**Kick-off: follow-me golf trolley**

Golf clubs that hire out trolleys want one that carries the bag and follows the player without being held. The clubs own the fleet, wash it, store it and mend it in their own workshops, so worn or broken parts must come off with hand tools. We will build 2,000 a year.

What it has to do:

- Carry a 20 kg bag, 200 to 260 mm in diameter.
- Follow a player 2 to 4 m away at up to 6 km/h.
- Drive on 15° slopes in any direction with the full bag, and stand there while switched on.
- Keep all its wheels on the ground when one drops into a 60 mm hollow.
- Run ten hours on a charge. That is two rounds, about 16 km. The clubs' chargers are for 36 V lithium packs, and the pack must come out without tools. Peak drive power is 1,000 W.
- Have a switch that stops the drive whatever the software is doing.
- Put the grip 0.80 to 0.95 m above the ground. Players lean on it, so allow 250 N straight down.
- Fold without tools into a storage bay 750 mm long, 700 mm wide and 450 mm high.
- Weigh no more than 23 kg without the bag, because one person lifts it into the bay.
- Meet IP45. It works in rain and sun and is hosed down at night.

We are a plastics moulder with a light-metal machine shop. We have no welding, and assembly is by hand at benches with ordinary screwdrivers and keys.

Please come back with a layout, the load cases worked through, and an open list of whatever you can't meet.

The designer's answer:

## What the course and the bay ask for

I take the trolley at 20 kg, so 40 kg moves with the bag.

- **Climbing 15°:** 40 × 9.81 × sin 15° = 102 N, plus about 27 N rolling on grass (coefficient 0.07, assumed).
- **Bag:** it leans 39° from plumb. Its foot pushes 20 × 9.81 × cos 39° = 152 N, taken as 155 N. Its side pushes 196 × sin 39° = 123 N.
- **Player leaning:** 250 N at the grip, 313 mm ahead of the handle's hinge, gives 78 N m there.
- **Caster frame:** the worst case has the casters swung forward. With the loaded centre of mass 113 mm ahead of the drive axle (estimate), they carry (250 × 0.755 + 392 × 0.113) / 0.789 = 295 N on the level. Facing down 15°, with the centre of mass 370 mm up and the grip 873 mm, it is (250 × 0.955 + 392 × 0.205) / 0.789 = 404 N. At 358 mm from the main hinge that is 145 N m, or 72 N m a side.

## Layout: two wheels drive, two follow

Two driven wheels stand under the bag and steer by their speed difference. Two casters stand under the handle. That end leads, so a scanner under the handle sees the player with the bag behind it.

| Choice | Taken | Alternative | Why it loses |
|---|---|---|---|
| Front support | two casters on a rocking beam | casters on a rigid frame | a wheel lifts on uneven ground, and a lifted drive wheel loses the steering |
| | | one central caster | nothing braces it sideways; the beam braces the frame once it reaches its 12° stops |
| Storage | three folds | telescopic handle | the casters stay out: 950 mm long against a 750 mm bay |
| Drive | motors in the wheels | geared motors in the base | gears to wear, and they crowd the controller and battery |
| Hinge lock | toothed ring | friction clamp | 72 N m at 24 mm radius and 0.2 friction needs 15 kN |
| | | one 8 mm pin | 3.0 kN on 46 mm² of plastic, 65 MPa |

The frame is moulded arms on aluminium cross tubes, since we can't weld.

## Wheels that need no gearbox

Each wheel needs 129 N × 0.127 m / 2 = 8.2 N m on the slope. A direct-drive hub motor gives 12 N m rated and 24 N m peak. At 200 rpm the 254 mm tyre runs at 9.6 km/h. Standing on 15° takes 6.5 N m a wheel, which the controller supplies.

The motor turns on two 6003 bearings on a fixed hollow axle that carries its leads. The axle slides into an extruded 24 × 30 mm beam, and two M8 set screws hold it. With all the weight on two wheels, 196 N × 53 mm = 10.4 N m at the beam's end. On the flatted, bored section (377 mm³) that is 28 MPa.

## Folding and locking

Uprights and caster arms share one hinge axis, 330 mm up. On each side, one lever frees both. Its ramps push the outer ring 7 mm inward, and that ring's legs push the inner ring. Twelve teeth share 72 N m at 23.7 mm radius, 253 N each on about 16 mm², so 16 MPa in the nylon. Their 30° pitch also locks the folded positions, at 90°, 90° and 120°.

The handle locks on both sides, so each arm takes 39 N m. With one lock, a single arm root would take all 78 N m. One lever works both: two 3 mm rods through the cross tube carry the first ring's travel to the second.

Each spring (2 mm wire, four coils, 28 mm outside) gives 2.25 N/mm × 20 mm = 45 N when released. The handle lever works against two.

## Casters and bag supports

The beam rocks 12° each way with the casters 352 mm apart, which allows 2 × 176 × sin 12° = 73 mm between them. Each caster swivels on a 12 mm stem in two 6001 bearings. With the casters trailing, they touch the ground only 657 mm from the drive axle, and their load facing down 15° rises to 486 N. If one carries it all at 66 mm trail, the stem sees 32 N m, or 189 MPa at the lower bearing. Stainless 303 is only sure to 190 MPa, so the stem needs a stronger steel. Its flange passes that to the nylon crown only while the M10 nut below stays tight. That takes about 10 kN, 44 MPa on nylon that creeps, so the flange must grow and the nut needs a wide washer, and then this joint needs a load test.

Four swinging jaws hold the bag. Their pivots stand 95 mm either side of the middle, with their pads 32 mm in front. A 200 mm bag turns them to about 48° and a 260 mm bag to about 38°, inside their 20° to 68°. The bag also wedges them apart. With the line from pivot to bag centre at 46°, a push of 62 N a side gives 62 × tan 46° = 64 N outward.

The bag's foot rests on a loop of 10 mm square bar. With 155 N at its far end, each leg takes 77.5 N × 171 mm = 13.3 N m at the stop, or 80 MPa. The nylon stop takes 1.1 kN on 55 mm², 20 MPa.

The loop's holder also carries a skid, 205 mm behind the drive axle and 57 mm above the ground. With the casters uphill on 15° the trolley has only 2° in hand, which depends on how the bag is packed, and a tilt sensor only watches for it. A start uphill above 9.81 × (113 × cos 15° − 370 × sin 15°) / 370 = 0.35 m/s² also tips it, so the controller must limit that. The skid lands after 17° of tipping. The centre of mass is then 66 mm behind the wheels' contact and the skid 169 mm, so the trolley comes to rest on it, with 392 × 66 / 169 = 153 N. At 47 mm from the holder's plate that is 7.2 N m, or 12 MPa in the skid's web. Where a 15° slope begins, the skid still clears the ground by 7 mm.

## Materials and how we make them

At 2,000 a year moulds make sense for every shaped plastic part. Constant sections are sawn from extrusions.

| Pieces | Material | Process and what it asks |
|---|---|---|
| Arms, tub, beam, crosspiece, forks, rims, levers, cradles | PA6-GF30 | injection moulding; ribs and cored hubs, slides for cross holes |
| Arm panels, badges, battery handle | ASA | injection moulding in colour, no paint |
| Lid, cowl, console; battery caps | PC-ABS; V0 grade | injection moulding, parted at the seams |
| Cam plates | acetal | injection moulding; slides on the ramps |
| Lock rings | zinc | die casting, drafted teeth |
| Motor drum and cover | A380 | die casting; bores and bearing seats cut afterwards |
| Cross tubes, grip, battery case | 6063-T6 | extrusion, sawn; tubes and grip also drilled, grip tapped |
| Axle beam | 6061-T6 | extrusion, drilled and tapped |
| Foot loop | 6061-T6 | bent annealed, then solution-treated and aged to T6; its 10 mm inside radius needs a bending trial |
| Hub shafts | 7075-T6 | turned and milled |
| Motor axles, stems, pivot pin | stainless 303; stems to change to a stronger steel | turned; axles also milled |
| Drive tyres | natural rubber | pressed in a four-segment mould |

We buy the motor cores, bearings, casters' wheels, cell pack, LiDAR, switches, O-rings, shaft seals and screws.

## Power, signals and water

Forty cells give 36 V and 10 Ah, 360 Wh. Peak current is 1,000 / 36 = 28 A, so the fuse is 30 A and the contacts are rated 40 A. Nearly empty, at about 30 V, the pack would have to give 33 A; how long the fuse bears that has to be worked out. The battery slides in from the front, and a leaf spring holds it home.

The motor leads run through the axles and the beam into the base. One five-core harness runs up the right-hand arms and loops round the handle lock, so it rolls as the handle folds. The power switch breaks the console's 12 V. When that voltage is missing on the fifth core, a logic gate shuts off the motor drivers without the processor.

A gasket, a bulkhead and O-rings close the controller's room. The console isn't sealed: it sheds rain, drains at its lowest point and relies on a lacquered board. It drains through two slots 0.8 mm wide, because a 3 mm slot would let in the 1 mm wire that IP45 keeps out. Surface tension can hold 18 mm of water behind such narrow slots. That stays below the board but reaches the LiDAR's pod, so the water-jet test must cover it.

## Building and mending it

Wheels, casters, console, battery and tub are built as units. The hinges stack from the middle outward: caster arms, uprights, base arms with the tub screwed between them, then levers and caps. Wheels, lid, cowl, lower cradle and battery follow.

Ten screws part a rim, so a tyre changes without opening the motor. Removing a whole wheel takes two set screws, but its leads must be disconnected inside the base.

Pressed bearings need a press or puller, so the clubs get caster wheels, beams and complete hub motors as spares with the bearings fitted, at a higher price per repair. Our own benches need a press too, for bearings, stators and stop pins, and a pin spanner. The brief gives them only screwdrivers and keys, so we still have to ask for both.

## Check against the brief

| Target | Verdict |
|---|---|
| 20 kg bag, 200 to 260 mm | diameters met; the foot loop holds a standing bag by calculation, 80 of 240 MPa; jolts, fatigue and creep of its nylon stop are to be worked out, its holder and the cradles' threaded inserts are to be load-tested |
| Following at 2 to 4 m | to be tested; the LiDAR reaches 12 m |
| 6 km/h | met, 9.6 km/h |
| 15° slopes, drive and standing | torque met, 8.2 and 6.5 of 12 N m; tyre grip on wet grass to be tested |
| 15° slopes, stability | to be tested; across the slope about 30°, casters uphill only about 17°: atan(113 / 370). Beyond that the skid catches it by calculation; a fast fall onto it is to be tested |
| 60 mm hollow | met, 73 mm |
| Ten hours, 16 km | to be tested; 27 N × 16 km at 60% efficiency is 200 Wh, leaving 16 W for electronics, climbs and standing on slopes, whose shares are to be worked out |
| 36 V, 1,000 W; pack out without tools | met, with 28 A at 36 V; 1,000 W from a nearly empty pack isn't shown |
| Independent stop | to be tested on the bench; the logic gate is meant to need no software |
| Grip height | met, 0.87 m |
| 250 N on the grip | met at the lock teeth by calculation, 16 of about 100 MPa for moist PA6-GF30; the caster stems need the stronger steel and larger flange named above; arms and caster forks to be load-tested |
| Folded size | met with the casters turned in under the base, about 680 × 630 × 395 mm; left hanging down, they make it too high |
| 23 kg | met on estimate, 20 kg; to be weighed |
| IP45 | to be tested with wire and water jet; the 4 asks that a 1 mm wire stays out, and the console's drain slots are 0.8 mm wide. The 4 mm harness enters the console by a 7 mm hole, and only the handle arm beside it shields the 1.5 mm gap, so the wire must be tried there too. Against the jet the console has only its drainage and the lacquered board. Sun isn't answered yet: PC-ABS ages in UV, so lid, cowl, console and the battery's front cap need a stabilised grade, and the closed controller's heat has to be calculated |
| Repair with hand tools | met for screwed parts; pressed bearings change with their caster wheel, beam or hub motor, and glued jaw pads with their jaws. A wheel change means opening the base, and the beam's pin needs a pin spanner |

Besides the changes named above, one thing must change before release:

- **Rolling away:** missed. The model has no mechanical brake, so a trolley switched off on a slope, also by the stop switch, can roll. It needs one that closes whenever power or the stop switch is off, and that a hand can release to push the trolley in with a flat battery. Its place at the wheels, its release and its torque have to be worked out: holding 43 kg on 15° takes at least 7 N m a wheel.

The brake has to fit within the 3 kg of weight and 70 mm of bay length still free. With those 3 kg, rolling 16 km takes 219 Wh, which leaves 14 W for brake, electronics and slopes together.

design.py (build123d, millimetres) builds the pieces and their assembly, and ends with product, the parts list, where each made piece names the folder of its shop programs. Its other words: bodies: what moves as one, the first standing still; joins: how the copies of a body hold; joints: a tree, each at 0 in the pose drawn; holds_by: the pair that keeps a setting, or hand, or load; stops: copies that meet at the end of a range; followers: pushed along until they touch; rolls: how it runs on the floor; springs: their two ends; cables: drawn only; order: each copy with the way it comes from, and how far; show: about six seconds of the product at work; comes_out: pulls right out; along: threaded on before the wire is fixed; bends: pressed aside as the other moves; carries: the load of its use; yearly: how many are made in a year; spec: the ratings, loads, sizes and flows of such a product; drives: what moves each axis; tools: tool points with their payload. Part 1 of 5:

FILE: design.py
"""Folding follow-me golf trolley: two hub motors under the bag, two casters on a rocking beam, a LiDAR under the handle."""

import math
from collections import namedtuple
from functools import cache

from build123d import *


# x runs across, y from the casters to the drive axle; "right" is +x.
DRAFT, FINE_DRAFT = 1.0, 0.6
WALL = 3
SIDES = (1, -1)

# Axes
MAIN_HUB = (0, 330)
UPRIGHT_ANGLE, CASTER_ARM_ANGLE, BASE_ARM_ANGLE, HANDLE_ANGLE = 91.5, 204, -30, 157
UPRIGHT_LENGTH, HANDLE_LENGTH = 410, 340
AXLE_Y, TYRE_R, WHEEL_X = 431, 127, 272
BEAM_Y, PIVOT_Z, SWIVEL_X = -292, 220, 176
CASTER_R, TRAIL = 75, 66
UPRIGHT_FOLD, CASTER_FOLD, HANDLE_FOLD, ROCK = 90, 90, 120, 12

# Thread-forming screws: clearance hole, pilot hole, room for the head
Screw = namedtuple("Screw", "d clear pilot head")
ST29, ST35, ST42, ST55 = Screw(2.9, 3.3, 2.3, 6.2), Screw(3.5, 4, 2.8, 7.4), Screw(4.2, 4.7, 3.3, 8.8), Screw(5.5, 6.1, 4.4, 11.5)

# Fold hubs: from and to across the trolley, and radius
SEAM = 0.2
Hub = namedtuple("Hub", "inner outer r")
CASTER_HUB, UPRIGHT_HUB, BASE_HUB = Hub(122, 150, 42), Hub(150, 178, 42), Hub(178, 211, 42)
HANDLE_ARM_HUB, TOP_HUB = Hub(59, 86.5, 37), Hub(86.5, 115, 37)
HUB_WEB = 3.5
TUBE_D, WASHER_T, CROSS_SCREW_IN = 22, 3, 17
MAIN_TUBE_HALF, HANDLE_TUBE_HALF = CASTER_HUB.inner - WASHER_T - SEAM, HANDLE_ARM_HUB.inner - WASHER_T - SEAM
SHAFT_D, SHAFT_BORE, SHAFT_FLAT, SHAFT_IN_TUBE, HUB_BOSS_R = 16, 16.3, 6, 30, 11
# Locks: toothed rings slide across the seams; a lever's ramps push them out of mesh against a spring
TEETH, TOOTH_ROOT, TOOTH_TIP, SOCKET_R, TOOTH_PLAY = 12, 22, 25, 27.5, 0.3
RING_WIDTH, LOCK_TRAVEL, RING_COLLAR = 12, 7, 4.5
LEG_R, LEG_D, CAM_LEG_D, STUD_R = 15, 4.4, 5.2, 22
CAM_PLATE_Z, CAM_PLATE_R, RAMP_FOOT = 7.2, 26, 23
SPRING_D, SPRING_WIRE, SPRING_FREE, SPRING_COILS = 28, 2, 36, 4
SPRING_SEAT = 8
# The handle locks on both sides: two rods in the shafts' grooves pass the left ring's travel on to the right ring, which stands further out by the play on the way
ROD_D, ROD_GROOVE, ROD_FLOOR, ROD_LEAD, PUSH_WASHER_T = 3, 3.4, 4.7, 1, 2
# End stops, each for 150 N at the grip or lever: a cross pin for the caster arms, a lug for the uprights, two pins for the handle, three lugs for a lever
STOP_PIN_D, STOP_PIN_L, STOP_PIN_IN = 5, 28, 2.9
STOP_HALF, STOP_LUG, LUG_HALF, LUG_WEB, UPRIGHT_LUG = 3.5, 5, 14, (32.2, 35.2), 270
TOP_PIN_D, TOP_PIN_HOLE, TOP_PIN_L, TOP_PIN_R, TOP_PIN_ANGLES = 4, 3.97, 30, 31.2, (60, 240)  # grooved pins, whose ridges bite into the nylon, are drawn plain
LEVER_RIB_R, LEVER_RIB_HALF, LEVER_RIB_ANGLES = 26.5, 3, (60, 180, 300)
LEVER_WIDTH, LEVER_R, LEVER_TURN, MAIN_LEVER_ANGLE, TOP_LEVER_ANGLE = 27, 33, 60, -28, -36
HORN = [(20, 8), (40, 6, 20), (68, 5, 30), (88, -18, 4), (78, -28, 4), (63, -15, 20), (44, -15, 20), (20, -22)]
HORN_Z = (9, 20.5)
CAP_R, CAP_HEIGHT, CAP_SEAT = 28.5, 15.5, 11.5

# Arms, along s from their hub: bow (s, x of the middle), thickness, half widths at both ends, end, corner radius there, panel from and to, panel screws, ribs, harness channel, border round the panel
Arm = namedtuple("Arm", "bow thick halves end tip panel screws ribs channel border", defaults=[5.4])
UPRIGHT = Arm(((-80, 163.5), (0, 163.5), (90, 163.5), (180, 156), (260, 135), (320, 114), (370, 103), (410, 101), (490, 101)),
              19, (37, 21), 425, 14, (45, 370), ((85, 17), (85, -17), (200, 14), (200, -14), (314, 10)), range(105, 350, 38), True, 4.9)
BASE_ARM = Arm(((-80, 192), (0, 192), (100, 192), (200, 184), (300, 160), (370, 138), (440, 128), (490, 128)),
               19, (35, 19), 441, 13, (49, 436), ((95, 16), (95, -16), (215, 13), (215, -13)), range(120, 360, 38), True)
CASTER_ARM = Arm(((-80, 136), (-30, 136), (0, 136), (45, 135), (100, 120), (150, 96), (200, 75), (245, 69.5), (290, 69.5), (340, 69.5)),
                 17, (34, 20), 289, 15, (49, 284), ((80, 14), (80, -14), (165, 11), (165, -11)), (100, 140, 185, 220), False)
HANDLE_ARM = Arm(((-80, 73), (-30, 73), (0, 73), (40, 75), (100, 95), (160, 119), (220, 131), (280, 134.5), (340, 135), (400, 135)),
                 17, (21, 15.5), 356, 15, (43, 331), ((100, 6), (180, 6), (310, 0)), (70, 130, 160, 245, 270), False)
PANEL_T, PANEL_PROUD, PANEL_GAP = 2.5, 0.6, 0.25
CORE_WALL, CORE_TIP = 2.2, 1.7
ARM_RECESS, ARM_FLOOR, RIDGE_HALF, ARM_RIB, PANEL_SEAT, PANEL_FOOT = 2, 5, 7, 2.4, 5, 7.8
HARNESS_D, HARNESS_WAY, HARNESS_FLARE = 4, 7, 3
LOOP_R, LOOP_ENTRY = 30.8, ((41.3, -1.5), (36, 0), (31.9, 6), (30.4, 15.5), (30.6, 26))  # in the handle hub the harness rolls as a loop round the lock
FOOT, FOOT_SCREWS, FOOT_HOLE = (358, 433, -15, 15, 9), [(370, 7), (421, 0), (396, -7)], (385, 3)
CROSSPIECE_HALF, CROSSPIECE_SCREWS = 60, [(243, 0), (271, 0)]
CONSOLE_PEG, CONSOLE_HOLE, PEG_D, GRIP_SCREW_SEAT = 287, 222, 8, 6
TUB_PAD_X, CONSOLE_HALF = 117, 124

SHAFT_IN_CAP, SHAFT_CHAMFER, CAP_SCREW_DEEP, STOP_PIN_HOLE = 7.5, 0.8, (15, 18), 4.98
BAG_ANGLE, CRADLE_RAISED, CLAMP_X, CLAMP_SCREW_X = 129, 65, 47, 44.5
CLAMP_SCREW_ANGLE = BAG_ANGLE - 90 + CRADLE_RAISED / 2

# Rocking beam, about its pivot: top and bottom line (x, z), half thickness, swivel sockets
BEAM_TOP = [(0, 25), (44, 25, 8), (74, 11, 42), (112, 27, 40), (128, 47, 14), (SWIVEL_X, 49)]
BEAM_BOTTOM = [(SWIVEL_X, -4), (126, -3, 30), (88, -23, 45), (0, -23)]
BEAM_HALF, BEAM_WALL, BEAM_RIBS = 13.5, 3.5, (38, 72, 106, 140)
SOCKET_Z, SOCKET_D = (-8, 52), (38, 34)
PIN_D, PIN_HEAD_D, PIN_HEAD_T, PIN_SPIGOT_D, PIN_HOLES = 16, 32, 2.5, 13, 12.5
BUSH_D, BUSH_L, BUSH_FLANGE_D, PIN_RECESS = 18, 5, 24, 2.8
ROCK_LUG, ROCK_LUG_HALF, PIN_WELL = (16.5, 22.5), 30, (-9.5, 9.5, -9.5, 15, 9)
CROSSPIECE, CROSSPIECE_BOSS_R, CROSSPIECE_SEAT = [(228, -19, 11), (287, -18, 13), (287, 18, 13), (228, 19, 11)], 12, 62
SWIVEL_BEARING_Z = (-8, 32)  # in seats as moulded: the stem holds each against its shoulder
STEM_D, STEM_THREAD, STEM_FLANGE_D, STEM_SCREW_DEEP, PIN_THREAD = 12, 10, 20, (13, 16), (19, 23)

# Caster fork, about the swivel's axis, in the side view (y, z); the swivels stand plumb
CROWN_TOP, CROWN_HALF, CROWN_WALL, CROWN_ARCH, CROWN_SEAT, CROWN_PARTING = 205, 34, 4, 160, 208, 24
CHEEK_EDGE = [(36, 153), (25, 145, 11), (9, 151, 3), (-9, 138)]
CROWN = [(-20, 172, 90), (-23, CROWN_TOP, 9), (25, CROWN_TOP + 0.6, 5), (27, 180, 40), *CHEEK_EDGE]
LEG = [(-9, 138), (12, 94, 110), (54, 55, 14), (79, 62, 14), (83, 84, 14), (50, 116, 70), (36, 153), (25, 176, 3), (-15, 176, 3)]
LEG_FACE = [(-2, 135, 3), (16, 97, 100), (50, 64, 3), (52, 82, 9), (60, 93, 3), (44, 114, 70), (33, 141, 3), (10, 144, 5)]
LEG_POCKET = [(-9, 138, 4), *LEG[1:6], (37, 150, 4), (25, 144, 8), (9, 150, 5)]
LEG_INNER, LEG_SCREW = 26, (22, 161)
CASTER_WIDTH, CASTER_HUB_HALF, CASTER_RIM_R, CASTER_TREADS = 48, 18, 43, 26

# Drive wheel, z outward from its middle plane
TYRE_HALF, TREAD_R, RIM_R, RIM_FLANGE_R, RIM_HALF = 38, 120.5, 105.5, 108.5, 37
TYRE_STRETCH, INNER_FLANGE_R, TYRE_POCKET, TYRE_POCKETS = 2.2, 116, (98, 114.5, -6, 6, 3), 7
KNOB_PITCHES, KNOB_ROWS, KNOB = 18, ((-26, 0, 26), (-13, 13)), (21, 15)
SPOKES, BARREL_R, DISC_R, RIM_SCREW_R, RIM_SCREW_ANGLE, RIM_RIB, SPOKE_NODE = 5, 69, 66, 95, 16, 2.2, 84
BADGE, BADGE_Z = (-15, 15, -14, 14, 6), 39.5
# Hub motor
DRUM_R, DRUM_FLANGE_R, DRUM_MOUTH, DRUM_END, DRUM_SCREW_R, DRUM_FLANGE_T = 65, 76, -28, 27.5, 71, 6
MAGNET_R, STATOR_R, STACK_HALF, STATOR_SLOTS = 61, 55, 15, 27
AXLE_D, AXLE_SEAT_D, AXLE_FLATS, AXLE_BORE, AXLE_START, AXLE_FLAT_END = 17, 20, 14, 9, -121, -52
MOTOR_BEARING_D, MOTOR_BEARING_Z, SEAL_D, SEAL_T, COVER_T, COVER_NOSE = 35, (-33, 13), 28, 6, 3, -42
COVER_CORD, COVER_GROOVE = 1.5, 2  # an O-ring in the three-cornered groove at the cover's spigot
LEADS = ((1.6, 4.6), (-2.5, 2.6))
STATOR_FLAT, STATOR_HUB, LEAD_OUT = 9, (-6, 10), -13

# Base: plan, seam and top lines (y, z)
BASE_HALF, BASE_FRONT, BASE_JOINT, BASE_REAR, BASE_FLOOR = 116, 250, 372, 587, 98
BASE_PLAN = [(BASE_HALF, BASE_FRONT, 28), (BASE_HALF, BASE_REAR, 60)]
SEAM_Z, SEAM_FALL, CHEEK_SEAM, GASKET_T, GASKET_GAP = 172, 4.3, [(230, 131), (282, 131), (318, 172)], 1.5, 1
SHOULDER_Z, SHOULDER_FALL, BEVEL_IN, TOP_Z = 187, 6.8, 28, 211
LID_TOP = [(BASE_JOINT, TOP_Z), (450, 202), (500, 191.5), (555, 177), (600, 163)]
COWL_TOP = [(235, 148), (292, 167, 15), (341, TOP_Z, 6), (400, TOP_Z)]
BAY_HALF, BAY_TOP, BAY_FRONT, BAY_WALL_END = 74.8, 201, 262, 305
CRADLE_X, CRADLE_SEATS = 60, ((364, 211.5), (440, 205))
# Inside the base
CHIMNEYS = ((96, 277, 128), (96, 388, 166), (72, 550, 150))
BULKHEAD, SOCKET_NECK, GROMMET_X = (414.5, 417.5), (-18, 18, 153, 167), 82
RUNNER_X, BEAM_SCREW_X, LEAD_HOLE_X, INSERT_SEAT = 68.5, 85, 55, 5.9
DRIVE_BOARD, DRIVE_BOARD_AT, DRIVE_BOARD_HOLES = (-76, 76, -42, 42, 3), (0, 494, 110), [(-70, -36), (70, -36), (70, 36), (-70, 36)]
BATTERY_TERMINAL, PHASE_TERMINAL, HALL_PLUG, CONSOLE_PLUG = (0, -34), (44, -34), (70, -6), (48, 36)
BOARD_T, HEAT_PLATE_T, HEAT_PAD = 1.6, 2, (-62, 62, -22, 4, 4)
DETENT_T, DETENT_WIDTH, DETENT_X, DETENT_SEAT, DETENT_SCREWS, DETENT_BEND_R = 0.8, 40, 32, 106, (332, 346), 3.2
# Axle beam and its housings
BEAM_SECTION, BEAM_PORTS, AXLE_BEAM_HALF, AXLE_SET_SCREWS = (-12, 12, -15, 15, 3), [(-8, 10.8), (8, -10.8), (8, 10.8), (-8, -10.8)], 219, (162, 195)
HOUSING_END, HOUSING_HALVES, HOUSING_TOP, HOUSING_BOTTOM = 222, (26, 23.5), (31, 24), [(148, -31, 20), (181, -24.6, 20), (222, -23.6)]
# Foot loop and its holder on the rear wall
HOLDER_Z, HOLDER_HALF, HOLDER_T, HOLDER_SCREW, LOOP_PIVOT = 106, 48, 4, (17, 11), 12.3
LOOP_BAR, LOOP_HALF, LOOP_TAIL, LOOP_LEG, LOOP_KINK, LOOP_HEAD, LOOP_CORNER, LOOP_BEND_R = 10, 33.5, 6, 124, 24, 66, 14, 15
LOOP_LEAN, LOOP_SWING = 4, 50
SKID_REACH, SKID_Z, SKID_HALF = 51, -48, 18  # the holder's skid catches the trolley as it tips back
# Seals of the controller's room: an O-ring round each end of the axle beam, and bonded seals (bore, lip, outside) under screws and nuts
BEAM_CORD, BEAM_GROOVE, BEAM_COLLAR = 2.5, 2, 4
NUT_RIB, SEAL_SLOT = 5.4, (10.3, 1.4)
BONDED_T, BONDED_LIP_T, LID_SEAL, HOLDER_SEAL, BEAM_SCREW_SEAL = 1, 1.3, (4.5, 5.6, 7), (5.7, 7, 10), (6.7, 8.2, 11)

# Battery, about the middle of its case's front end
BATTERY_AT, CASE_HALF, CASE_LENGTH, CASE_WALL, CASE_PANEL = (0, 267.5, 154.5), (74, 44.5), 124.5, 2, 41
CASE_SCREWS = [(x, s * 40) for x in (-69, 0, 69) for s in SIDES]
SEAL_SHEET, SEAL_GAP, CAP_FLANGE, FRONT_CAP, REAR_CAP, CAP_WALL = 1, 0.85, 5, 17.5, 12, 2.5
BATTERY_REAR = BATTERY_AT[1] + CASE_LENGTH + REAR_CAP
POD, POD_END, HANDLE_BAR, HANDLE_BAR_T, HANDLE_BAR_SCREW = (27, 72, -16.5, 21.5, 4), 45.5, (-57, 57, -14.5, 20.5, 8), 9, (39, -6)
POD_PORT, LAMPS, LAMP_Y = (47, 30), (-9, -3, 3, 9), 20
PANEL_GASKET, FLANGE_GAP, PLUG_FLANGE, HANDLE_RING, HANDLE_RING_SEAT = 1.5, 1, 2.5, (3.5, 1.5), (7.4, 1.1)
PLUG, PLUG_PINS, CELL_PITCH = (-16, 16, -0.5, 11.5, 2), (-9, 9), 18.4

# Bag cradles: x across, y toward the bag, z along it
LOWER_CRADLE, JAW_X, WING_JAW_Y, WING_ROOT_Y, JAW_ANGLE = (458, 287), 95, 82, 31, 44
JAW_SWING, JAW_POSES, WING_FOLD = 24, (8, 16, -20, 2), 30
JAW, JAW_FACE, JAW_FACE_R, JAW_BACK, JAW_WALL = (-27, 41, -18, 18, 4.5), (4, 30), 110, 21, 2.5
KNUCKLE_HALF, KNUCKLE_R, SHOULDER_Y, FORK_INNER, FORK_OUTER = 11.75, 8.5, 9.5, 12.2, 17.3
PAD, PAD_T, PAD_SUNK, JAW_EYE = (-24, 19, -15.5, 15.5, 4.5), 3, 1, (27, 34, -6.5, 6.5, 1.5)
WING_BACK, WING_FRONT = [(60, 40.5), (83, 43, 18), (101, 62, 20)], [(86, 70, 8), (77, 56, 14), (50, 53, 8)]
CLAMP_HALF, CLAMP_R = 8.2, 15.5
BRACKET_BAND = [(45, 195), (60, 195), (74, 210, 6), (98, 234, 14), (98, 320), (84, 320), (84, 241, 10), (67, 224, 8), (45, 224)]
BRACKET_RIB, BRACKET_BARS, BRACKET_FOOT = 5, (229, 245), 4.5
CORD_D, CORD_Z, BALL_D = 4, 10.7, 25

# Console, from the handle hub: plan, side view, pod and screws
HAND_HALF, HAND_EDGE, CONSOLE_TOP, CONSOLE_BOTTOM, SHELL = 93, 286, 25, -22, 2.5
CONSOLE_PLAN = [(0, 146, 330), (110, 162, 42), (118.5, 222, 300), (CONSOLE_HALF, 285, 200), (CONSOLE_HALF, 362), (HAND_HALF, 362), (HAND_HALF, HAND_EDGE, 14)]
CONSOLE_SIDE = [(130, CONSOLE_BOTTOM), (292, CONSOLE_BOTTOM, 80), (356, -15, 15), (356, 15, 15), (252, CONSOLE_TOP, 80), (130, CONSOLE_TOP)]
CONSOLE_SLOPE, COLLAR_R, COLLAR_END, LUG = 250, 21, 112, (102.5, 364.5)
POD_HALF, POD_SIDE, LIDAR_AT, LIDAR_D, LIDAR_DROP, LIDAR_SCREW_X = 44, [(284, -15), (281, -36, 3), (247, -46, 3), (240, -54, 3)], 214.5, 50, 15, 32
NAME_PLATE, LABEL_FIELD, SWITCH_AT, SPEAKER_AT, SPEAKER_D, PORT = (-47, 47, 196, 235, 6), (68, 98, 250, 276, 3), (60, 226), (-66, 226), 36, (-7.5, 7.5, -32.5, -26.5, 2)
SHELL_SCREWS = ((50, 277, -19.5), (109, 312, -3), (111, 250, -3), (101, 190, -3), (60, 166, -3))
GRIP_D, GRIP_WALL, GRIP_FLAT, GRIP_HALF, GRIP_TURN, GRIP_BUTTON_X, GRIP_LAMPS = 34, 2, 15.5, 110, 45, 81, (54, 60, 66)
DRAINS, DRAIN_BAFFLE = ((-8, 8, 153, 153.8, 0.3), (-8, 8, 155.2, 156, 0.3)), (-10, 10, 157.5, 159)  # at the console's lowest point, too narrow for a 1 mm wire
POD_FRONT, GRIP_THREAD, GRIP_PORT, GRIP_PORT_D = 156, 16, (102, 9), 8
CONSOLE_PLUGS = {"harness": (-46, 8), "speaker": (-46, -10), "LiDAR": (-26, 24), "service": (0, 24), "grip": (26, 24), "switch": (46, 4)}
CONSOLE_BOARD, CONSOLE_BOARD_AT, CONSOLE_BOARD_HOLES = (-52, 52, -30, 30, 3), (0, 207, 7), [(-47, -25), (47, -25), (47, 25), (-47, 25)]


def polar(r, angle, about=(0, 0)):
    return about[0] + r * math.cos(math.radians(angle)), about[1] + r * math.sin(math.radians(angle))


def lean(height, draft=DRAFT):
    """How far a drafted wall moves over its height."""
    return abs(height) * math.tan(math.radians(draft))


def outline(corners, grow=0.0, z=0.0):
    """The lines and arcs through corners (x, y) or (x, y, radius), grown outward, at height z."""
    points = [Vector(c[0], c[1], z) for c in corners]
    hand = math.copysign(1, sum(a.X * b.Y - a.Y * b.X for a, b in zip(points, points[1:] + points[:1])))
    bends = []
    for k, p in enumerate(points):
        a, b = (p - points[k - 1]).normalized(), (points[(k + 1) % len(points)] - p).normalized()
        out_a, out_b = Vector(a.Y, -a.X) * hand, Vector(b.Y, -b.X) * hand
        p = p + (out_a + out_b) * (grow / (1 + out_a.dot(out_b)))
        if len(corners[k]) < 3 or not corners[k][2]:
            bends.append((p,))
            continue
        r, half = max(corners[k][2] + grow * math.copysign(1, a.cross(b).Z * hand), 0.2), math.radians(a.get_angle(b)) / 2
        bends.append((p - a * r * math.tan(half), p + (b - a).normalized() * r * (1 / math.cos(half) - 1), p + b * r * math.tan(half)))
    edges = []
    for bend, after in zip(bends, bends[1:] + bends[:1]):
        if len(bend) == 3:
            edges.append(Edge.make_three_point_arc(*bend))
        edges.append(Edge.make_line(bend[-1], after[0]))
    return edges


def sketch(corners, plane=Plane.XY, grow=0.0):
    return plane * Face(Wire(outline(corners, grow)))


def section(corners):
    """A half section of corners (r, z), to revolve about Z."""
    return sketch(corners, Plane.XZ)


def flank(a, b):
    """The flat or conical face between an outline's edge and the same edge on the next level."""
    if a.geom_type == GeomType.LINE:
        return Face(Wire.make_polygon([a @ 0, a @ 1, b @ 1, b @ 0]))
    if abs(Vector(a.arc_center - b.arc_center).cross(Vector(0, 0, 1))) > 1e-5:
        return Face.make_surface_from_curves(a, b)
    return Face.revolve(Edge.make_line(a @ 0, b @ 0), math.degrees(a.length / a.radius), Axis(a.arc_center, (a @ 0 - a.arc_center).cross(a % 0)))


def stack(corners, levels, plane=Plane.XY):
    """An outline carried straight from level to level (z, grow)."""
    rims = [outline(corners, grow, z) for z, grow in levels]
    sides = [flank(a, b) for low, high in zip(rims, rims[1:]) for a, b in zip(low, high)]
    return plane * Solid(Shell([Face(Wire(rims[0])), *sides, Face(Wire(rims[-1]))]))


def prism(corners, z0, z1, draft=DRAFT, grow=0.0, plane=Plane.XY):
    """An outline at z0, drawn to z1 and narrowing by the draft."""
    return stack(corners, [(z0, grow), (z1, grow - lean(z1 - z0, draft))], plane)


def parted(corners, z0, mid, z1, draft=DRAFT, grow=0.0, plane=Plane.XY):
    """An outline at its parting line, drafted both ways."""
    return stack(corners, [(z0, grow - lean(mid - z0, draft)), (mid, grow), (z1, grow - lean(z1 - mid, draft))], plane)


def post(at, d, z0, z1, draft=DRAFT, plane=Plane.XY):
    """A round boss or core pin of diameter d at z0, narrowing toward z1."""
    foot = Plane((at[0], at[1], z0), x_dir=(1, 0, 0), z_dir=(0, 0, math.copysign(1, z1 - z0)))
    high = abs(z1 - z0)
    return plane * (Solid.make_cone(d / 2, d / 2 - lean(high, draft), high, foot) if draft else Solid.make_cylinder(d / 2, high, foot))


def pin(at, d, z0, z1, plane=Plane.XY):
    return post(at, d, z0, z1, 0, plane)


def pilot(screw, at, mouth, floor, plane=Plane.XY):
    """A moulded hole for a thread-forming screw."""
    return post(at, screw.pilot + 0.15, mouth, floor, FINE_DRAFT, plane)


def box(x0, x1, y0, y1, r=0):
    return [(x0, y0, r), (x1, y0, r), (x1, y1, r), (x0, y1, r)]


def bar(a, b, width):
    """The outline of a rib from a to b."""
    across = Vector(a[1] - b[1], b[0] - a[0]).normalized() * (width / 2)
    return [(p[0] + s * across.X, p[1] + s * across.Y) for p, s in ((a, -1), (b, -1), (b, 1), (a, 1))]


def both(half):
    """A symmetric outline from its corners on the +x side."""
    return half + [(-c[0], *c[1:]) for c in reversed(half) if c[0]]


def sector(r0, r1, a0, a1):
    return [polar(r0, a0), polar(r1, a0), polar(r1, a1), polar(r0, a1)]


def hexagon(flats, at=(0, 0), turn=0):
    return [polar(flats / math.sqrt(3), turn + 60 * k, at) for k in range(6)]


def spun(corners):
    return Solid.revolve(section(corners), 360, Axis.Z)


def ring(inner, outer, z0, z1):
    return spun(box(inner / 2, outer / 2, z0, z1))


def facing(origin, way, x_dir=None):
    """The place of a piece whose z points along way."""
    return Location(Plane(origin, x_dir=x_dir, z_dir=way))


def across(centre, angle, side=1, x=0.0):
    """A place on a cross axis through (y, z): its z points to that side, its x along the angle in the side view."""
    return facing((side * x, *centre), (side, 0, 0), (0, *polar(1, angle)))


SIDE_VIEW, FRONT_VIEW = Plane.YZ, Plane.XZ
HANDLE_HUB = polar(UPRIGHT_LENGTH, UPRIGHT_ANGLE, MAIN_HUB)


# Arms and panels: x along the arm, z across the trolley. Each arm is a ribbed trough that its panel closes.
def bow_line(arm, lift=0.0):
    return Edge.make_spline([Vector(s, -100, x + lift) for s, x in arm.bow], parameters=[s for s, _ in arm.bow])


def bow(arm, s, above=None):
    """Height of the arm's middle at s, or of a level so far above its inner face."""
    return bow_line(arm).geom_adaptor().Value(s).Z() + (0 if above is None else above - arm.thick / 2)


@cache
def layer(arm, low, high):
    """All that lies between two levels above the arm's inner face."""
    a, b = bow_line(arm, low - arm.thick / 2), bow_line(arm, high - arm.thick / 2)
    return Solid.extrude(Face(Wire([a, Edge.make_line(a @ 1, b @ 1), b, Edge.make_line(b @ 0, a @ 0)])), (0, 200, 0))


def half_width(arm, s):
    return arm.halves[0] + (arm.halves[1] - arm.halves[0]) * s / arm.end


def panel_outline(arm):
    (s0, s1), (h0, h1) = arm.panel, (half_width(arm, s) - arm.border for s in arm.panel)
    r0, r1 = 0.9 * h0, min(0.96 * h1, arm.tip - arm.border if arm is not UPRIGHT else h1)
    return [(s0, -h0, r0), (s1, -h1, r1), (s1, h1, r1), (s0, h0, r0)]


def arm_span(arm):
    return min(x for _, x in arm.bow) - arm.thick, max(x for _, x in arm.bow) + arm.thick


def arm_pocket(arm, grow=0.0):
    low, high = arm_span(arm)
    return prism(panel_outline(arm), high, low, FINE_DRAFT, grow + lean(high - low, FINE_DRAFT) / 2)


def core_skin(arm):
    return arm.border - CORE_WALL - 0.1


def arm_corners(arm, s, r, reach):
    """Cores between the panel's round end and a hub or boss of radius r at s, from as far as reach beside it"""
    way, end, round_r = (-1, *panel_outline(arm)[1][::2]) if s else (1, *panel_outline(arm)[0][::2])
    tip, gap = end + way * (round_r - math.sqrt(2 * CORE_TIP * (round_r + CORE_WALL))), abs(end - s) - r - CORE_WALL
    edges = [(tip, half_width(arm, tip) - core_skin(arm), 0.5), (reach, half_width(arm, reach) - core_skin(arm), 0.5 if (reach - s) * way > 0 else arm.tip - core_skin(arm) - 1.5)]
    rib = math.sqrt(max(2 * (CORE_TIP - gap) / (1 / r + 1 / max(round_r, 1)), 0))
    plans = [[(x, side * y, k) for x, y, k in (*edges, (reach, min(rib, 1.2), 0), (end, rib, 0), (tip, rib, 0))] for side in SIDES] if rib else [[*edges, *((x, -y, k) for x, y, k in reversed(edges))]]
    low, high = bow(arm, end, -6), bow(arm, end, arm.thick + 2)
    return [(prism(plan, low, high, FINE_DRAFT) & layer(arm, -3, arm.thick - 4.5)) - arm_pocket(arm, CORE_WALL) - post((s, 0), 2 * r, high + 1, low - 1, FINE_DRAFT) for plan in plans]


def hub_corners(arm, s, hub):
    edge = half_width(arm, s + (-25 if s else 25)) - core_skin(arm) - CORE_TIP
    return arm_corners(arm, s, hub.r + 0.2, s + (-1 if s else 1) * math.sqrt(hub.r ** 2 - edge ** 2))


@cache
def arm_blade(arm, *hubs):
    """The trough with its rounded edges, ribs and screw bosses, cut back to the hubs (s, hub)."""
    low, high = arm_span(arm)
    h0, h1 = half_width(arm, -10), arm.halves[1]
    rim_top, (s0, s1) = arm.thick + PANEL_PROUD - PANEL_T, arm.panel
    with BuildPart() as blade:
        extrude(sketch([(-10, -h0, 14), (arm.end, -h1, arm.tip), (arm.end, h1, arm.tip), (-10, h0, 14)], Plane.XY.offset(low)), high - low, dir=(0, 0, 1))
        add(layer(arm, 0, arm.thick), mode=Mode.INTERSECT)
        fillet([e for f in blade.faces().sort_by(SortBy.AREA)[-2:] for e in f.edges()], arm.thick / 2 - 1)
        add([pin((s, 0), 2 * hub.r - WALL, low, high) for s, hub in hubs], mode=Mode.SUBTRACT)
        recess = arm_pocket(arm, -2) & layer(arm, -2, ARM_RECESS)
        if arm.channel:
            recess -= stack(box(s0 - 5, s1 + 5, -RIDGE_HALF, RIDGE_HALF), [(low, 0), (high, 0)])
        add(recess, mode=Mode.SUBTRACT)
        add(arm_pocket(arm) & layer(arm, ARM_FLOOR, arm.thick + 2), mode=Mode.SUBTRACT)
        if arm.channel:
            add(stack(box(s0 + 6, s1 - 6, WALL - RIDGE_HALF, RIDGE_HALF - WALL, 3), [(low, 0), (high, 0)]) & layer(arm, WALL, ARM_FLOOR + 1), mode=Mode.SUBTRACT)
        for s in arm.ribs:  # notched for the harness
            rib = prism(bar((s, 4 - half_width(arm, s)), (s, half_width(arm, s) - 4), ARM_RIB), bow(arm, s, 0), bow(arm, s, rim_top - 0.8), FINE_DRAFT) & layer(arm, ARM_RECESS + 0.4, arm.thick)
            add(rib - prism(box(s - 5, s + 5, -HARNESS_WAY / 2, HARNESS_WAY / 2), bow(arm, s, arm.thick), bow(arm, s, rim_top - HARNESS_WAY), 3))
        add([post(at, 9.4, bow(arm, at[0], -2), bow(arm, at[0], PANEL_FOOT)) & layer(arm, ARM_RECESS + 1, arm.thick) for at in arm.screws])
        add([post(at, ST29.head + 0.2, bow(arm, at[0], -3), bow(arm, at[0], PANEL_SEAT)) for at in arm.screws], mode=Mode.SUBTRACT)
        add([pin(at, ST29.clear, bow(arm, at[0], 0), bow(arm, at[0], PANEL_FOOT + 1)) for at in arm.screws], mode=Mode.SUBTRACT)
    return blade.part


@cache
def arm_panel(arm):
    top = arm.thick + PANEL_PROUD
    with BuildPart() as panel:
        add(arm_pocket(arm, -PANEL_GAP) & layer(arm, top - PANEL_T, top))
        add([post(at, 5.8, bow(arm, at[0], top + 3), bow(arm, at[0], PANEL_FOOT)) & layer(arm, 0, top - 1) for at in arm.screws])
        add([pilot(ST29, at, bow(arm, at[0], PANEL_FOOT - 0.5), bow(arm, at[0], PANEL_SEAT + 10.1)) for at in arm.screws], mode=Mode.SUBTRACT)
    return panel.part


def teeth(turn=0.0):
    step = 360 / TEETH
    return [polar(r, turn + step * k + a) for k in range(TEETH) for r, a in ((TOOTH_ROOT, -9), (TOOTH_TIP, -5.5), (TOOTH_TIP, 5.5), (TOOTH_ROOT, 9))]


def socket_wall(turn, floor, mouth):
    """Fluted behind each of its teeth."""
    return prism([(*polar(SOCKET_R + (-1.5 if k % 2 else 1.2), turn + 180 / TEETH * k), 4) for k in range(2 * TEETH)], floor, mouth, FINE_DRAFT)


def shaft_bore(z0, z1, tight, keyed=False):
    """The shaft's bore, at its size at height tight and drafted open both ways; keyed, it has the shaft's flat."""
    r, half = SHAFT_BORE / 2, [(z0, lean(tight - z0, FINE_DRAFT)), (tight, 0), (z1, lean(z1 - tight, FINE_DRAFT))]
    bore = spun([(0, z0), *((r + g, z) for z, g in half), (0, z1)])
    return bore & stack(box(-12, SHAFT_FLAT + 0.1, -12, 12), half) if keyed else bore


def cup_hub(hub, mid, way, turn, stops=()):
    """A hub that is open on one side (way 1: outward), with its toothed socket and stop ribs; turn is the arm's angle."""
    mouth, back = (hub.outer - SEAM, hub.inner) if way > 0 else (hub.inner + SEAM, hub.outer)
    floor = back + way * HUB_WEB
    with BuildPart() as cup:
        revolve(section([(0, back), (hub.r - lean(mid - back), back, 4), (hub.r, mid), (hub.r - lean(mid - mouth), mouth), (0, mouth)]), Axis.Z)
        add(post((0, 0), 2 * (hub.r - WALL), mouth, floor), mode=Mode.SUBTRACT)
        add(socket_wall(-turn, floor, mouth))
        add(prism(teeth(-turn), mouth, floor, FINE_DRAFT, TOOTH_PLAY), mode=Mode.SUBTRACT)
        add([prism(sector(SOCKET_R - 2.2, hub.r - 2, a - turn - STOP_HALF, a - turn + STOP_HALF), floor, mouth - way * 0.5, FINE_DRAFT) for a in stops])
    return cup.part


def lever_lugs(face, turn):
    """The shut lever's ribs lie against one end of each, the open lever's against the other."""
    band = spun([(LEVER_RIB_R + 0.1, face - 1), (LEVER_R - WALL - 0.5, face - 1), (LEVER_R - WALL - 0.6, face + STOP_LUG), (LEVER_RIB_R + 0.2, face + STOP_LUG)])
    ends = [(turn + a + LEVER_TURN + LEVER_RIB_HALF, turn + a + 120 - LEVER_RIB_HALF) for a in LEVER_RIB_ANGLES]
    return [band & prism([(0, 0), polar(40, a0), polar(40, a1)], face - 1, face + STOP_LUG, FINE_DRAFT) for a0, a1 in ends]


def outer_hub(hub, mid, turn, lever=None, stops=()):
    """The outer hub of a stack: keyed to the shaft, with the lever's journal and stops and the holes for the cam plate's legs; without a lever, it seats a lock spring."""
    top, boss_end = hub.outer + (LEVER_WIDTH if lever is not None else 0), hub.outer - SPRING_SEAT
    with BuildPart() as cup:
        add(cup_hub(hub, mid, -1, turn, stops))
        add(post((0, 0), 2 * HUB_BOSS_R + 0.6, hub.outer - 1, boss_end - 5 * (lever is None)))
        if lever is not None:
            add(post((0, 0), 2 * HUB_BOSS_R + 0.6, hub.outer - 1, top, FINE_DRAFT))
            add(lever_lugs(hub.outer, lever - turn))
            add([pin(polar(LEG_R, lever - turn + 120 * k), CAM_LEG_D + 0.6, hub.outer - 5, hub.outer + 1) for k in range(3)], mode=Mode.SUBTRACT)
        else:
            add([prism(bar(polar(HUB_BOSS_R - 1, a), polar(SPRING_D / 2 + 0.4, a), ARM_RIB), hub.outer - 1, FAR_SPRING_SEAT) for a in range(0, 360, 60)])
            add(post((0, 0), SHAFT_BORE + 0.4, boss_end - 6, boss_end, FINE_DRAFT), mode=Mode.SUBTRACT)
        add(Rot(0, 0, 90 - turn) * shaft_bore(boss_end - 1, top + 1, hub.outer - 2, True), mode=Mode.SUBTRACT)
    return cup.part


def inner_hub(hub, mid, turn, stops=(), spring=True, swing=0):
    """The inner hub of a stack: it turns on the shaft and seats the lock spring; swing opens the sectors for the shaft's stop pin."""
    with BuildPart() as cup:
        add(cup_hub(hub, mid, 1, turn, stops))
        if spring:
            add(post((0, 0), SPRING_D + (6 if swing else 0.4), hub.inner + 1, hub.outer - (CASTER_HUB.outer - CASTER_HUB.inner) + SPRING_SEAT))
        add(post((0, 0), 2 * HUB_BOSS_R + 0.6, hub.inner + 1, hub.inner + SPRING_SEAT + 6))
        add(shaft_bore(hub.inner - 1, hub.inner + SPRING_SEAT + 7, hub.inner + SPRING_SEAT), mode=Mode.SUBTRACT)
        if swing:
            reach, deep = STOP_PIN_L / 2 + 0.8, hub.inner + STOP_PIN_IN + STOP_PIN_D / 2 + 0.4
            fan = [(0, 0), polar(30, -turn), polar(30, -turn - swing / 2), polar(30, -turn - swing)]
            room = prism(fan, hub.inner, deep, FINE_DRAFT, STOP_PIN_D / 2 + 0.06) & post((0, 0), 2 * reach, hub.inner, deep)
            relief = prism(sector(10.8, 15, 30 - turn, 60 - turn), hub.inner, deep)
            add([Rot(0, 0, half) * pocket for half in (0, 180) for pocket in (room, relief)], mode=Mode.SUBTRACT)
    return cup.part


def harness_notch(arm, s, hub, way, z0, z1, flared=False):
    """The harness's way from a hub to the arm's trough; flared where the harness bends round a lock."""
    ends = sorted((s + way * (hub.r - WALL - 1.5), arm.panel[way < 0] + way * 3))
    if flared:
        (mouth, end), half = ends[::way], HARNESS_WAY / 2
        side = [(mouth, half + HARNESS_FLARE), (mouth + way * HARNESS_FLARE, half), (end, half, 1)]
        return prism([*((x, -y, *r) for x, y, *r in side), *reversed(side)][::way], z0, z1)
    return prism(box(*ends, -HARNESS_WAY / 2, HARNESS_WAY / 2, 1), z0, z1)


UPRIGHT_WEB = (UPRIGHT_HUB.outer - RING_WIDTH / 2 - LOCK_TRAVEL - WALL, UPRIGHT_HUB.outer - RING_WIDTH / 2 - LOCK_TRAVEL)


def upright_notches(lever):
    """For the harness on the right; on the left they core out the hubs' walls and drain the trough"""
    return [harness_notch(UPRIGHT, 0, UPRIGHT_HUB, 1, UPRIGHT_HUB.inner - 1, bow(UPRIGHT, 0) + 5), harness_notch(UPRIGHT, UPRIGHT_LENGTH, TOP_HUB, -1, TOP_HUB.inner - 1, bow(UPRIGHT, UPRIGHT_LENGTH) + 7, not lever)]


def base_arm_notch():
    return harness_notch(BASE_ARM, 0, BASE_HUB, 1, BASE_HUB.inner - 1, bow(BASE_ARM, 0) + 5)


def handle_arm_notch():
    return harness_notch(HANDLE_ARM, 0, HANDLE_ARM_HUB, 1, HANDLE_ARM_HUB.outer + 1, bow(HANDLE_ARM, 0) + 1, True)


@cache
def upright(lock):
    arm, hub, (web0, web1) = UPRIGHT, UPRIGHT_HUB, UPRIGHT_WEB
    z0, z1, mid, lug = hub.inner + SEAM, hub.outer - SEAM, bow(arm, 0), UPRIGHT_LUG - UPRIGHT_ANGLE
    top = Pos(UPRIGHT_LENGTH, 0)
    with BuildPart() as part:
        revolve(section([(0, z0), (hub.r - lean(mid - z0), z0), (hub.r, mid), (hub.r - lean(z1 - mid), z1), (0, z1)]), Axis.Z)
        for mouth, floor in ((z0, web0), (z1, web1)):
            add(post((0, 0), 2 * (hub.r - WALL), mouth, floor), mode=Mode.SUBTRACT)
            add(socket_wall(-UPRIGHT_ANGLE, floor, mouth))
            add(prism(teeth(-UPRIGHT_ANGLE), mouth, floor, FINE_DRAFT, TOOTH_PLAY), mode=Mode.SUBTRACT)
        flanges = [lug + s * (LUG_HALF - STOP_HALF) for s in SIDES]
        add([prism(sector(SOCKET_R - 1.7, hub.r - 2, a - STOP_HALF, a + STOP_HALF), web1, z1 - 0.5, FINE_DRAFT, 0.2) for a in flanges])
        add([prism(sector(SOCKET_R + 1.3, hub.r - WALL - 1, a - STOP_HALF, a + STOP_HALF), z1 - 1, z1 + STOP_LUG, FINE_DRAFT) for a in flanges])
        add(prism(sector(*LUG_WEB, *flanges), web1, z1 + STOP_LUG, FINE_DRAFT, 0.2))
        add([post((0, 0), 2 * HUB_BOSS_R + 0.6, web1 - 1, web1 + 8), post((0, 0), 2 * HUB_BOSS_R + 0.6, web0 + 1, web0 - 4)])
        add(shaft_bore(z0, z1, mid), mode=Mode.SUBTRACT)
        add([pin(polar(LEG_R, 120 * k - UPRIGHT_ANGLE), LEG_D + 0.8, web0 - 1, web1 + 1) for k in range(3)], mode=Mode.SUBTRACT)
        add(arm_blade(arm, (0, hub), (UPRIGHT_LENGTH, TOP_HUB)))
        add(top * outer_hub(TOP_HUB, bow(arm, UPRIGHT_LENGTH), UPRIGHT_ANGLE, TOP_LEVER_ANGLE if lock else None))
        add([*hub_corners(arm, 0, hub), *hub_corners(arm, UPRIGHT_LENGTH, TOP_HUB)], mode=Mode.SUBTRACT)
        add(upright_notches(lock), mode=Mode.SUBTRACT)
        add([prism(sector(hub.r - WALL - 4, hub.r, s * 53 - 13, s * 53 + 13), web0 - 1, web1 + 1) & pin((0, 0), 2 * (hub.r - WALL) - 0.5, z0, z1) for s in SIDES], mode=Mode.SUBTRACT)  # reliefs where the arm's edges meet the web
        if lock:
            for a in (a - UPRIGHT_ANGLE for a in TOP_PIN_ANGLES):
                add(top * prism(sector(SOCKET_R - 1.2, TOP_HUB.r - 1.6, a - 8, a + 8), TOP_HUB.outer - 2, TOP_HUB.inner + 0.7, FINE_DRAFT, 0.2))
                add(top * pin(polar(TOP_PIN_R, a), TOP_PIN_HOLE, TOP_HUB.inner, TOP_HUB.outer - HUB_WEB), mode=Mode.SUBTRACT)
        else:
            add(prism(sector(SOCKET_R + 1.7, hub.r - WALL - 0.6, -16, 4), web0 - 1, web1 + 1), mode=Mode.SUBTRACT)
    return part.part


@cache
def base_arm(harness):
    arm, hub = BASE_ARM, BASE_HUB
    stops = (UPRIGHT_LUG + LUG_HALF + STOP_HALF, UPRIGHT_LUG - UPRIGHT_FOLD - LUG_HALF - STOP_HALF)
    with BuildPart() as part:
        add(outer_hub(hub, bow(arm, 0), BASE_ARM_ANGLE, MAIN_LEVER_ANGLE, stops))
        add(arm_blade(arm, (0, hub)))
        add(hub_corners(arm, 0, hub), mode=Mode.SUBTRACT)
        add(prism(box(*FOOT), TUB_PAD_X + 30, TUB_PAD_X) & layer(arm, -40, ARM_RECESS + 1.5))
        add(prism(box(*FOOT), TUB_PAD_X - 1, TUB_PAD_X + 30, grow=-WALL) & layer(arm, -40, ARM_RECESS + 0.3), mode=Mode.SUBTRACT)
        for at in FOOT_SCREWS:
            add([post(at, 11, bow(arm, at[0], 4), TUB_PAD_X), post(at, 11, bow(arm, at[0], 4), bow(arm, at[0], arm.thick - 5))])
            add(pilot(ST55, at, TUB_PAD_X - 1, TUB_PAD_X + 21), mode=Mode.SUBTRACT)
        if harness:
            add(base_arm_notch(), mode=Mode.SUBTRACT)
            add(prism(box(FOOT_HOLE[0] - 8, FOOT_HOLE[0] + 8, FOOT_HOLE[1] - 4, FOOT_HOLE[1] + 4, 3), bow(arm, FOOT_HOLE[0], 9), TUB_PAD_X + 2), mode=Mode.SUBTRACT)
    return part.part


@cache
def caster_arm():
    arm = CASTER_ARM
    seat = CROSSPIECE_HALF + 8
    with BuildPart() as part:
        add(inner_hub(CASTER_HUB, bow(arm, 0), CASTER_ARM_ANGLE, swing=CASTER_FOLD))
        add(arm_blade(arm, (0, CASTER_HUB)))
        add(hub_corners(arm, 0, CASTER_HUB), mode=Mode.SUBTRACT)
        for at in CROSSPIECE_SCREWS:
            add([post(at, 13, CROSSPIECE_HALF + 4, CROSSPIECE_HALF - 3), post(at, 13, CROSSPIECE_HALF + 4, seat)])
            add(pin(at, ST55.clear, CROSSPIECE_HALF - 4, seat + 1), mode=Mode.SUBTRACT)
    return part.part

@cache
def handle_arm(lock):
    arm, grip, face = HANDLE_ARM, (HANDLE_LENGTH, 0), bow(HANDLE_ARM, HANDLE_LENGTH, 0)
    seats = [(a - fold, way) for a in TOP_PIN_ANGLES for fold, way in ((0, 1), (HANDLE_FOLD, -1)) if lock]
    stops = [a + way * (STOP_HALF + 1.8) for a, way in seats]
    with BuildPart() as part:
        add(inner_hub(HANDLE_ARM_HUB, bow(arm, 0), HANDLE_ANGLE, stops, lock))
        add(arm_blade(arm, (0, HANDLE_ARM_HUB)))
        add([*hub_corners(arm, 0, HANDLE_ARM_HUB), *arm_corners(arm, HANDLE_LENGTH, 7.5, arm.end - core_skin(arm))], mode=Mode.SUBTRACT)
        add(post(grip, 14.6, face + 2, CONSOLE_HALF + SEAM))
        add([post(grip, 10.3, face + 20, face + GRIP_SCREW_SEAT), pin(grip, 5.5, CONSOLE_HALF - 1, face + 12)], mode=Mode.SUBTRACT)
        add(post((CONSOLE_PEG, 0), PEG_D, bow(arm, CONSOLE_PEG, 3), CONSOLE_HALF - 9))
        add(post((CONSOLE_PEG, 0), 3, bow(arm, CONSOLE_PEG, 8), CONSOLE_HALF - 6), mode=Mode.SUBTRACT)
        if lock:
            add([pin(polar(TOP_PIN_R, a - HANDLE_ANGLE), TOP_PIN_D + 0.04, HANDLE_ARM_HUB.outer - STOP_LUG - 1, HANDLE_ARM_HUB.outer) for a, _ in seats], mode=Mode.SUBTRACT)
        else:
            add(handle_arm_notch(), mode=Mode.SUBTRACT)
            add(prism(box(CONSOLE_HOLE - 10, CONSOLE_HOLE + 10, -4, 4, 3), bow(arm, CONSOLE_HOLE, 9), bow(arm, CONSOLE_HOLE, -3)), mode=Mode.SUBTRACT)
    return part.part


def other_hand(part):
    with BuildPart() as left:
        mirror(part, Plane.XY)
    return left.part


def make_right_upright():
    return upright(False)


def make_left_upright():
    return other_hand(upright(True))


def make_right_base_arm():
    return base_arm(True)


def make_left_base_arm():
    return other_hand(base_arm(False))


def make_right_caster_arm():
    return caster_arm()


def make_left_caster_arm():
    return other_hand(caster_arm())


def make_right_handle_arm():
    return handle_arm(False)


def make_left_handle_arm():
    return other_hand(handle_arm(True))


def make_right_upright_panel():
    return arm_panel(UPRIGHT)


def make_left_upright_panel():
    return other_hand(arm_panel(UPRIGHT))


def make_right_base_arm_panel():
    return arm_panel(BASE_ARM)


def make_left_base_arm_panel():
    return other_hand(arm_panel(BASE_ARM))


def make_right_caster_arm_panel():
    return arm_panel(CASTER_ARM)


def make_left_caster_arm_panel():
    return other_hand(arm_panel(CASTER_ARM))


def make_right_handle_arm_panel():
    return arm_panel(HANDLE_ARM)


def make_left_handle_arm_panel():
    return other_hand(arm_panel(HANDLE_ARM))


# Locks, levers, caps, tubes and shafts: z along the hub's axis, outward
@cache
def make_inner_lock_ring():
    with BuildPart() as lock_ring:
        add(prism(teeth(), RING_WIDTH, 0))
        add(post((0, 0), 38, 0, RING_WIDTH - WALL, 2), mode=Mode.SUBTRACT)
        add(post((0, 0), SHAFT_D + 0.8, RING_WIDTH + RING_COLLAR, 0, 0.8), mode=Mode.SUBTRACT)
    return lock_ring.part


@cache
def make_outer_lock_ring():
    """Its legs reach through the upright's web and push the inner ring."""
    reach = UPRIGHT_HUB.outer - UPRIGHT_HUB.inner - RING_WIDTH
    with BuildPart() as lock_ring:
        add(make_inner_lock_ring())
        top = RING_WIDTH + RING_COLLAR
        revolve(section([(LEG_R - 2.2, RING_WIDTH), (LEG_R + 2.2, RING_WIDTH), (LEG_R + 2, top), (LEG_R - 2, top)]), Axis.Z)
        add([post(polar(LEG_R, 120 * k), LEG_D, RING_WIDTH - WALL, -reach, FINE_DRAFT) for k in range(3)])
    return lock_ring.part


@cache
def make_cam_plate():
    face = CAM_PLATE_Z + WALL
    tip = LEG_D / 2 - 0.15
    stud = spun([(0, face), (LEG_D / 2, face), (tip, RAMP_FOOT, tip - 0.1), (0, RAMP_FOOT)])
    with BuildPart() as plate:
        revolve(section(box(HUB_BOSS_R + 0.6, CAM_PLATE_R, CAM_PLATE_Z, face)), Axis.Z)
        with PolarLocations(STUD_R, 3):
            add(stud)
        add([post(polar(LEG_R, 120 * k), CAM_LEG_D, CAM_PLATE_Z, TOP_HUB.inner + RING_WIDTH / 2 - TOP_HUB.outer, FINE_DRAFT) for k in range(3)])
    return plate.part


@cache
def make_right_lever():
    """A barrel with three ramps, each with a flat at both ends on which the lever stays, and three ribs that stop it."""
    low, top, web, mid = SEAM, LEVER_WIDTH - SEAM, RAMP_FOOT + 1, sum(HORN_Z) / 2
    stop, crest = STUD_R * math.sin(math.radians(LEVER_TURN / 2)) + LEG_D / 2 + 0.8, RAMP_FOOT - LOCK_TRAVEL + 0.1
    notch = [(stop + 0.1, 10), (stop - 0.1, RAMP_FOOT), (8, RAMP_FOOT), (-8, crest), (-stop, crest), (-stop - 0.1, 10)]
    with BuildPart() as lever:
        add(parted(HORN, HORN_Z[0], mid, HORN_Z[1]))
        fillet(lever.edges().group_by(Axis.Z)[0] + lever.edges().group_by(Axis.Z)[-1], 3)
        add(prism(HORN, HORN_Z[0], HORN_Z[1] - WALL, grow=-WALL - 0.3), mode=Mode.SUBTRACT)
        revolve(section([(0, low), (LEVER_R - 0.3, low), (LEVER_R, HORN_Z[1] - 2), (LEVER_R - 0.8, top, 1.5), (0, top)]), Axis.Z)
        add(post((0, 0), 2 * (LEVER_R - WALL), low, web), mode=Mode.SUBTRACT)
        ramps = spun([(STUD_R - 2.2, web), (STUD_R - 2, 12.5), (STUD_R + 2, 12.5), (STUD_R + 2.2, web)])
        add(ramps - [Rot(0, 0, 120 * k - LEVER_TURN / 2) * stack(notch, [(12, 0), (30, 0)], Plane.YZ) for k in range(3)])
        add([prism(sector(LEVER_RIB_R, LEVER_R - 2, a - LEVER_RIB_HALF, a + LEVER_RIB_HALF), web, low, FINE_DRAFT, lean(web - STOP_LUG, FINE_DRAFT)) for a in LEVER_RIB_ANGLES])
        add(post((0, 0), 28.5, web, 14))
        add(post((0, 0), 2 * HUB_BOSS_R + 0.65, 13, top + 1, FINE_DRAFT), mode=Mode.SUBTRACT)
    return lever.part


@cache
def make_left_lever():
    return other_hand(make_right_lever())


@cache
def make_hub_cap():
    with BuildPart() as cap:
        revolve(section([(SHAFT_BORE / 2 + 0.1, 0), (HUB_BOSS_R, 0), (HUB_BOSS_R + 0.3, 11.8), (23, 11), (CAP_R - 2.8, 8.5), (CAP_R - 2.6, SEAM), (CAP_R, SEAM), (CAP_R - 0.3, 10.5, 2),
                         (24.5, 14, 2), (11, CAP_HEIGHT), (5.9, CAP_HEIGHT - 1), (5.8, CAP_SEAT), (3.3, CAP_SEAT), (3.3, SHAFT_IN_CAP), (SHAFT_BORE / 2, SHAFT_IN_CAP)]), Axis.Z)
    return cap.part


Shaft = namedtuple("Shaft", "start tube_end flat end screw screw_angle")
MAIN_SHAFT = Shaft(MAIN_TUBE_HALF - SHAFT_IN_TUBE, MAIN_TUBE_HALF, BASE_HUB.outer - SPRING_SEAT, BASE_HUB.outer + LEVER_WIDTH + SHAFT_IN_CAP, MAIN_TUBE_HALF - CROSS_SCREW_IN, 0)
LOCK_SHAFT = Shaft(HANDLE_TUBE_HALF - SHAFT_IN_TUBE, HANDLE_TUBE_HALF, TOP_HUB.outer - SPRING_SEAT, TOP_HUB.outer + LEVER_WIDTH + SHAFT_IN_CAP, CLAMP_SCREW_X, 90 - CLAMP_SCREW_ANGLE)
PLAIN_SHAFT = LOCK_SHAFT._replace(end=TOP_HUB.outer + SHAFT_IN_CAP, screw_angle=CLAMP_SCREW_ANGLE - 90)
SPIGOT_D, STOP_PIN_X = SHAFT_D - 0.1, CASTER_HUB.inner + STOP_PIN_IN


def tapped(d, pitch, face, way, deep, drilled):
    """A blind tapped hole on the axis, with its countersink, core hole and drill point."""
    core = round(d - pitch + 0.01, 1) / 2
    rows = [(0, 0), (d / 2 + 0.5, 0), (d / 2, 0.5), (d / 2, deep), (core, deep), (core, drilled), (0, drilled + 0.6 * core)]
    return spun([(r, face + way * z) for r, z in rows])


def hub_shaft(shaft, stop_pin=False):
    """Its flat, toward x, keys the outer hub; the cross screw keys it to the tube. It has a hole for the stop pin, or grooves for the push rods."""
    r, spigot = SHAFT_D / 2, SPIGOT_D / 2
    with BuildPart() as part:
        revolve(section([(0, shaft.start), (spigot - SHAFT_CHAMFER, shaft.start), (spigot, shaft.start + SHAFT_CHAMFER), (spigot, shaft.tube_end), (r, shaft.tube_end + 0.5),
                         (r, shaft.end - SHAFT_CHAMFER), (r - SHAFT_CHAMFER, shaft.end), (0, shaft.end)]), Axis.Z)
        add(tapped(6, 1, shaft.end, -1, *CAP_SCREW_DEEP), mode=Mode.SUBTRACT)
        add(stack(box(SHAFT_FLAT, r + 1, -r, r), [(shaft.flat, 0), (shaft.end + 1, 0)]), mode=Mode.SUBTRACT)
        add(Rot(0, 0, shaft.screw_angle) * pin((0, shaft.screw), 5, -r - 1, r + 1, Plane.YZ), mode=Mode.SUBTRACT)
        if stop_pin:
            add(pin((0, STOP_PIN_X), STOP_PIN_HOLE, -r - 1, r + 1, Plane.XZ), mode=Mode.SUBTRACT)
        else:
            add([prism(bar((0, s * ROD_FLOOR), (0, s * SHAFT_D), ROD_GROOVE), shaft.start - 1, shaft.end + 1, 0) for s in SIDES], mode=Mode.SUBTRACT)
    return part.part


@cache
def make_main_shaft():
    return hub_shaft(MAIN_SHAFT, True)


def make_handle_lock_shaft():
    return hub_shaft(LOCK_SHAFT)


def make_handle_plain_shaft():
    return hub_shaft(PLAIN_SHAFT)


def cross_tube(half, screw):
    with BuildPart() as tube:
        revolve(section(box(SHAFT_D / 2, TUBE_D / 2, -half, half)), Axis.Z)
        add([pin((0, s * screw), 5.5, -TUBE_D, TUBE_D, Plane.YZ) for s in SIDES], mode=Mode.SUBTRACT)
    return tube.part


def make_main_tube():
    return cross_tube(MAIN_TUBE_HALF, MAIN_SHAFT.screw)


def make_handle_tube():
    return cross_tube(HANDLE_TUBE_HALF, CLAMP_SCREW_X)


SPRING_FITTED = CASTER_HUB.outer + RING_WIDTH / 2 - WALL - CASTER_HUB.inner - SPRING_SEAT
FAR_RING_FACE = TOP_HUB.inner - RING_WIDTH / 2 + ROD_LEAD
FAR_SPRING_SEAT = FAR_RING_FACE + WALL + SPRING_FITTED
ROD_ENDS = (WALL - RING_WIDTH / 2 - TOP_HUB.inner + PUSH_WASHER_T, FAR_RING_FACE - PUSH_WASHER_T)
PUSH_WASHER_D, PUSH_WASHER_BORE = SPRING_D - 2 * SPRING_WIRE - 1, SHAFT_D + 0.4


@cache
def make_lock_spring():
    with BuildPart() as spring:
        revolve(section(box(SPRING_D / 2 - SPRING_WIRE, SPRING_D / 2, 0, SPRING_FITTED)), Axis.Z)
    return spring.part


@cache
def make_push_rod():
    with BuildPart() as rod:
        revolve(section(box(0, ROD_D / 2, *ROD_ENDS)), Axis.Z)
    return rod.part


def push_washer_window():
    """The bore with its two tabs, which run in the shaft's grooves on the ends of the rods."""
    r, half, tip = PUSH_WASHER_BORE / 2, ROD_D / 2, ROD_FLOOR + 0.3
    root, edges = math.sqrt(r ** 2 - half ** 2), []
    for s in SIDES:
        a, b, c, d, middle, end = (Vector(x, y) * s for x, y in ((half, root), (half, tip), (-half, tip), (-half, root), (-r, 0), (-half, -root)))
        edges += [Edge.make_line(a, b), Edge.make_line(b, c), Edge.make_line(c, d), Edge.make_three_point_arc(d, middle, end)]
    return edges[1:] + edges[:1]


@cache
def make_push_washer():
    with BuildPart() as part:
        extrude(Face(Wire.make_circle(PUSH_WASHER_D / 2)) - Face(Wire(push_washer_window())), PUSH_WASHER_T, dir=(0, 0, 1))
    return part.part
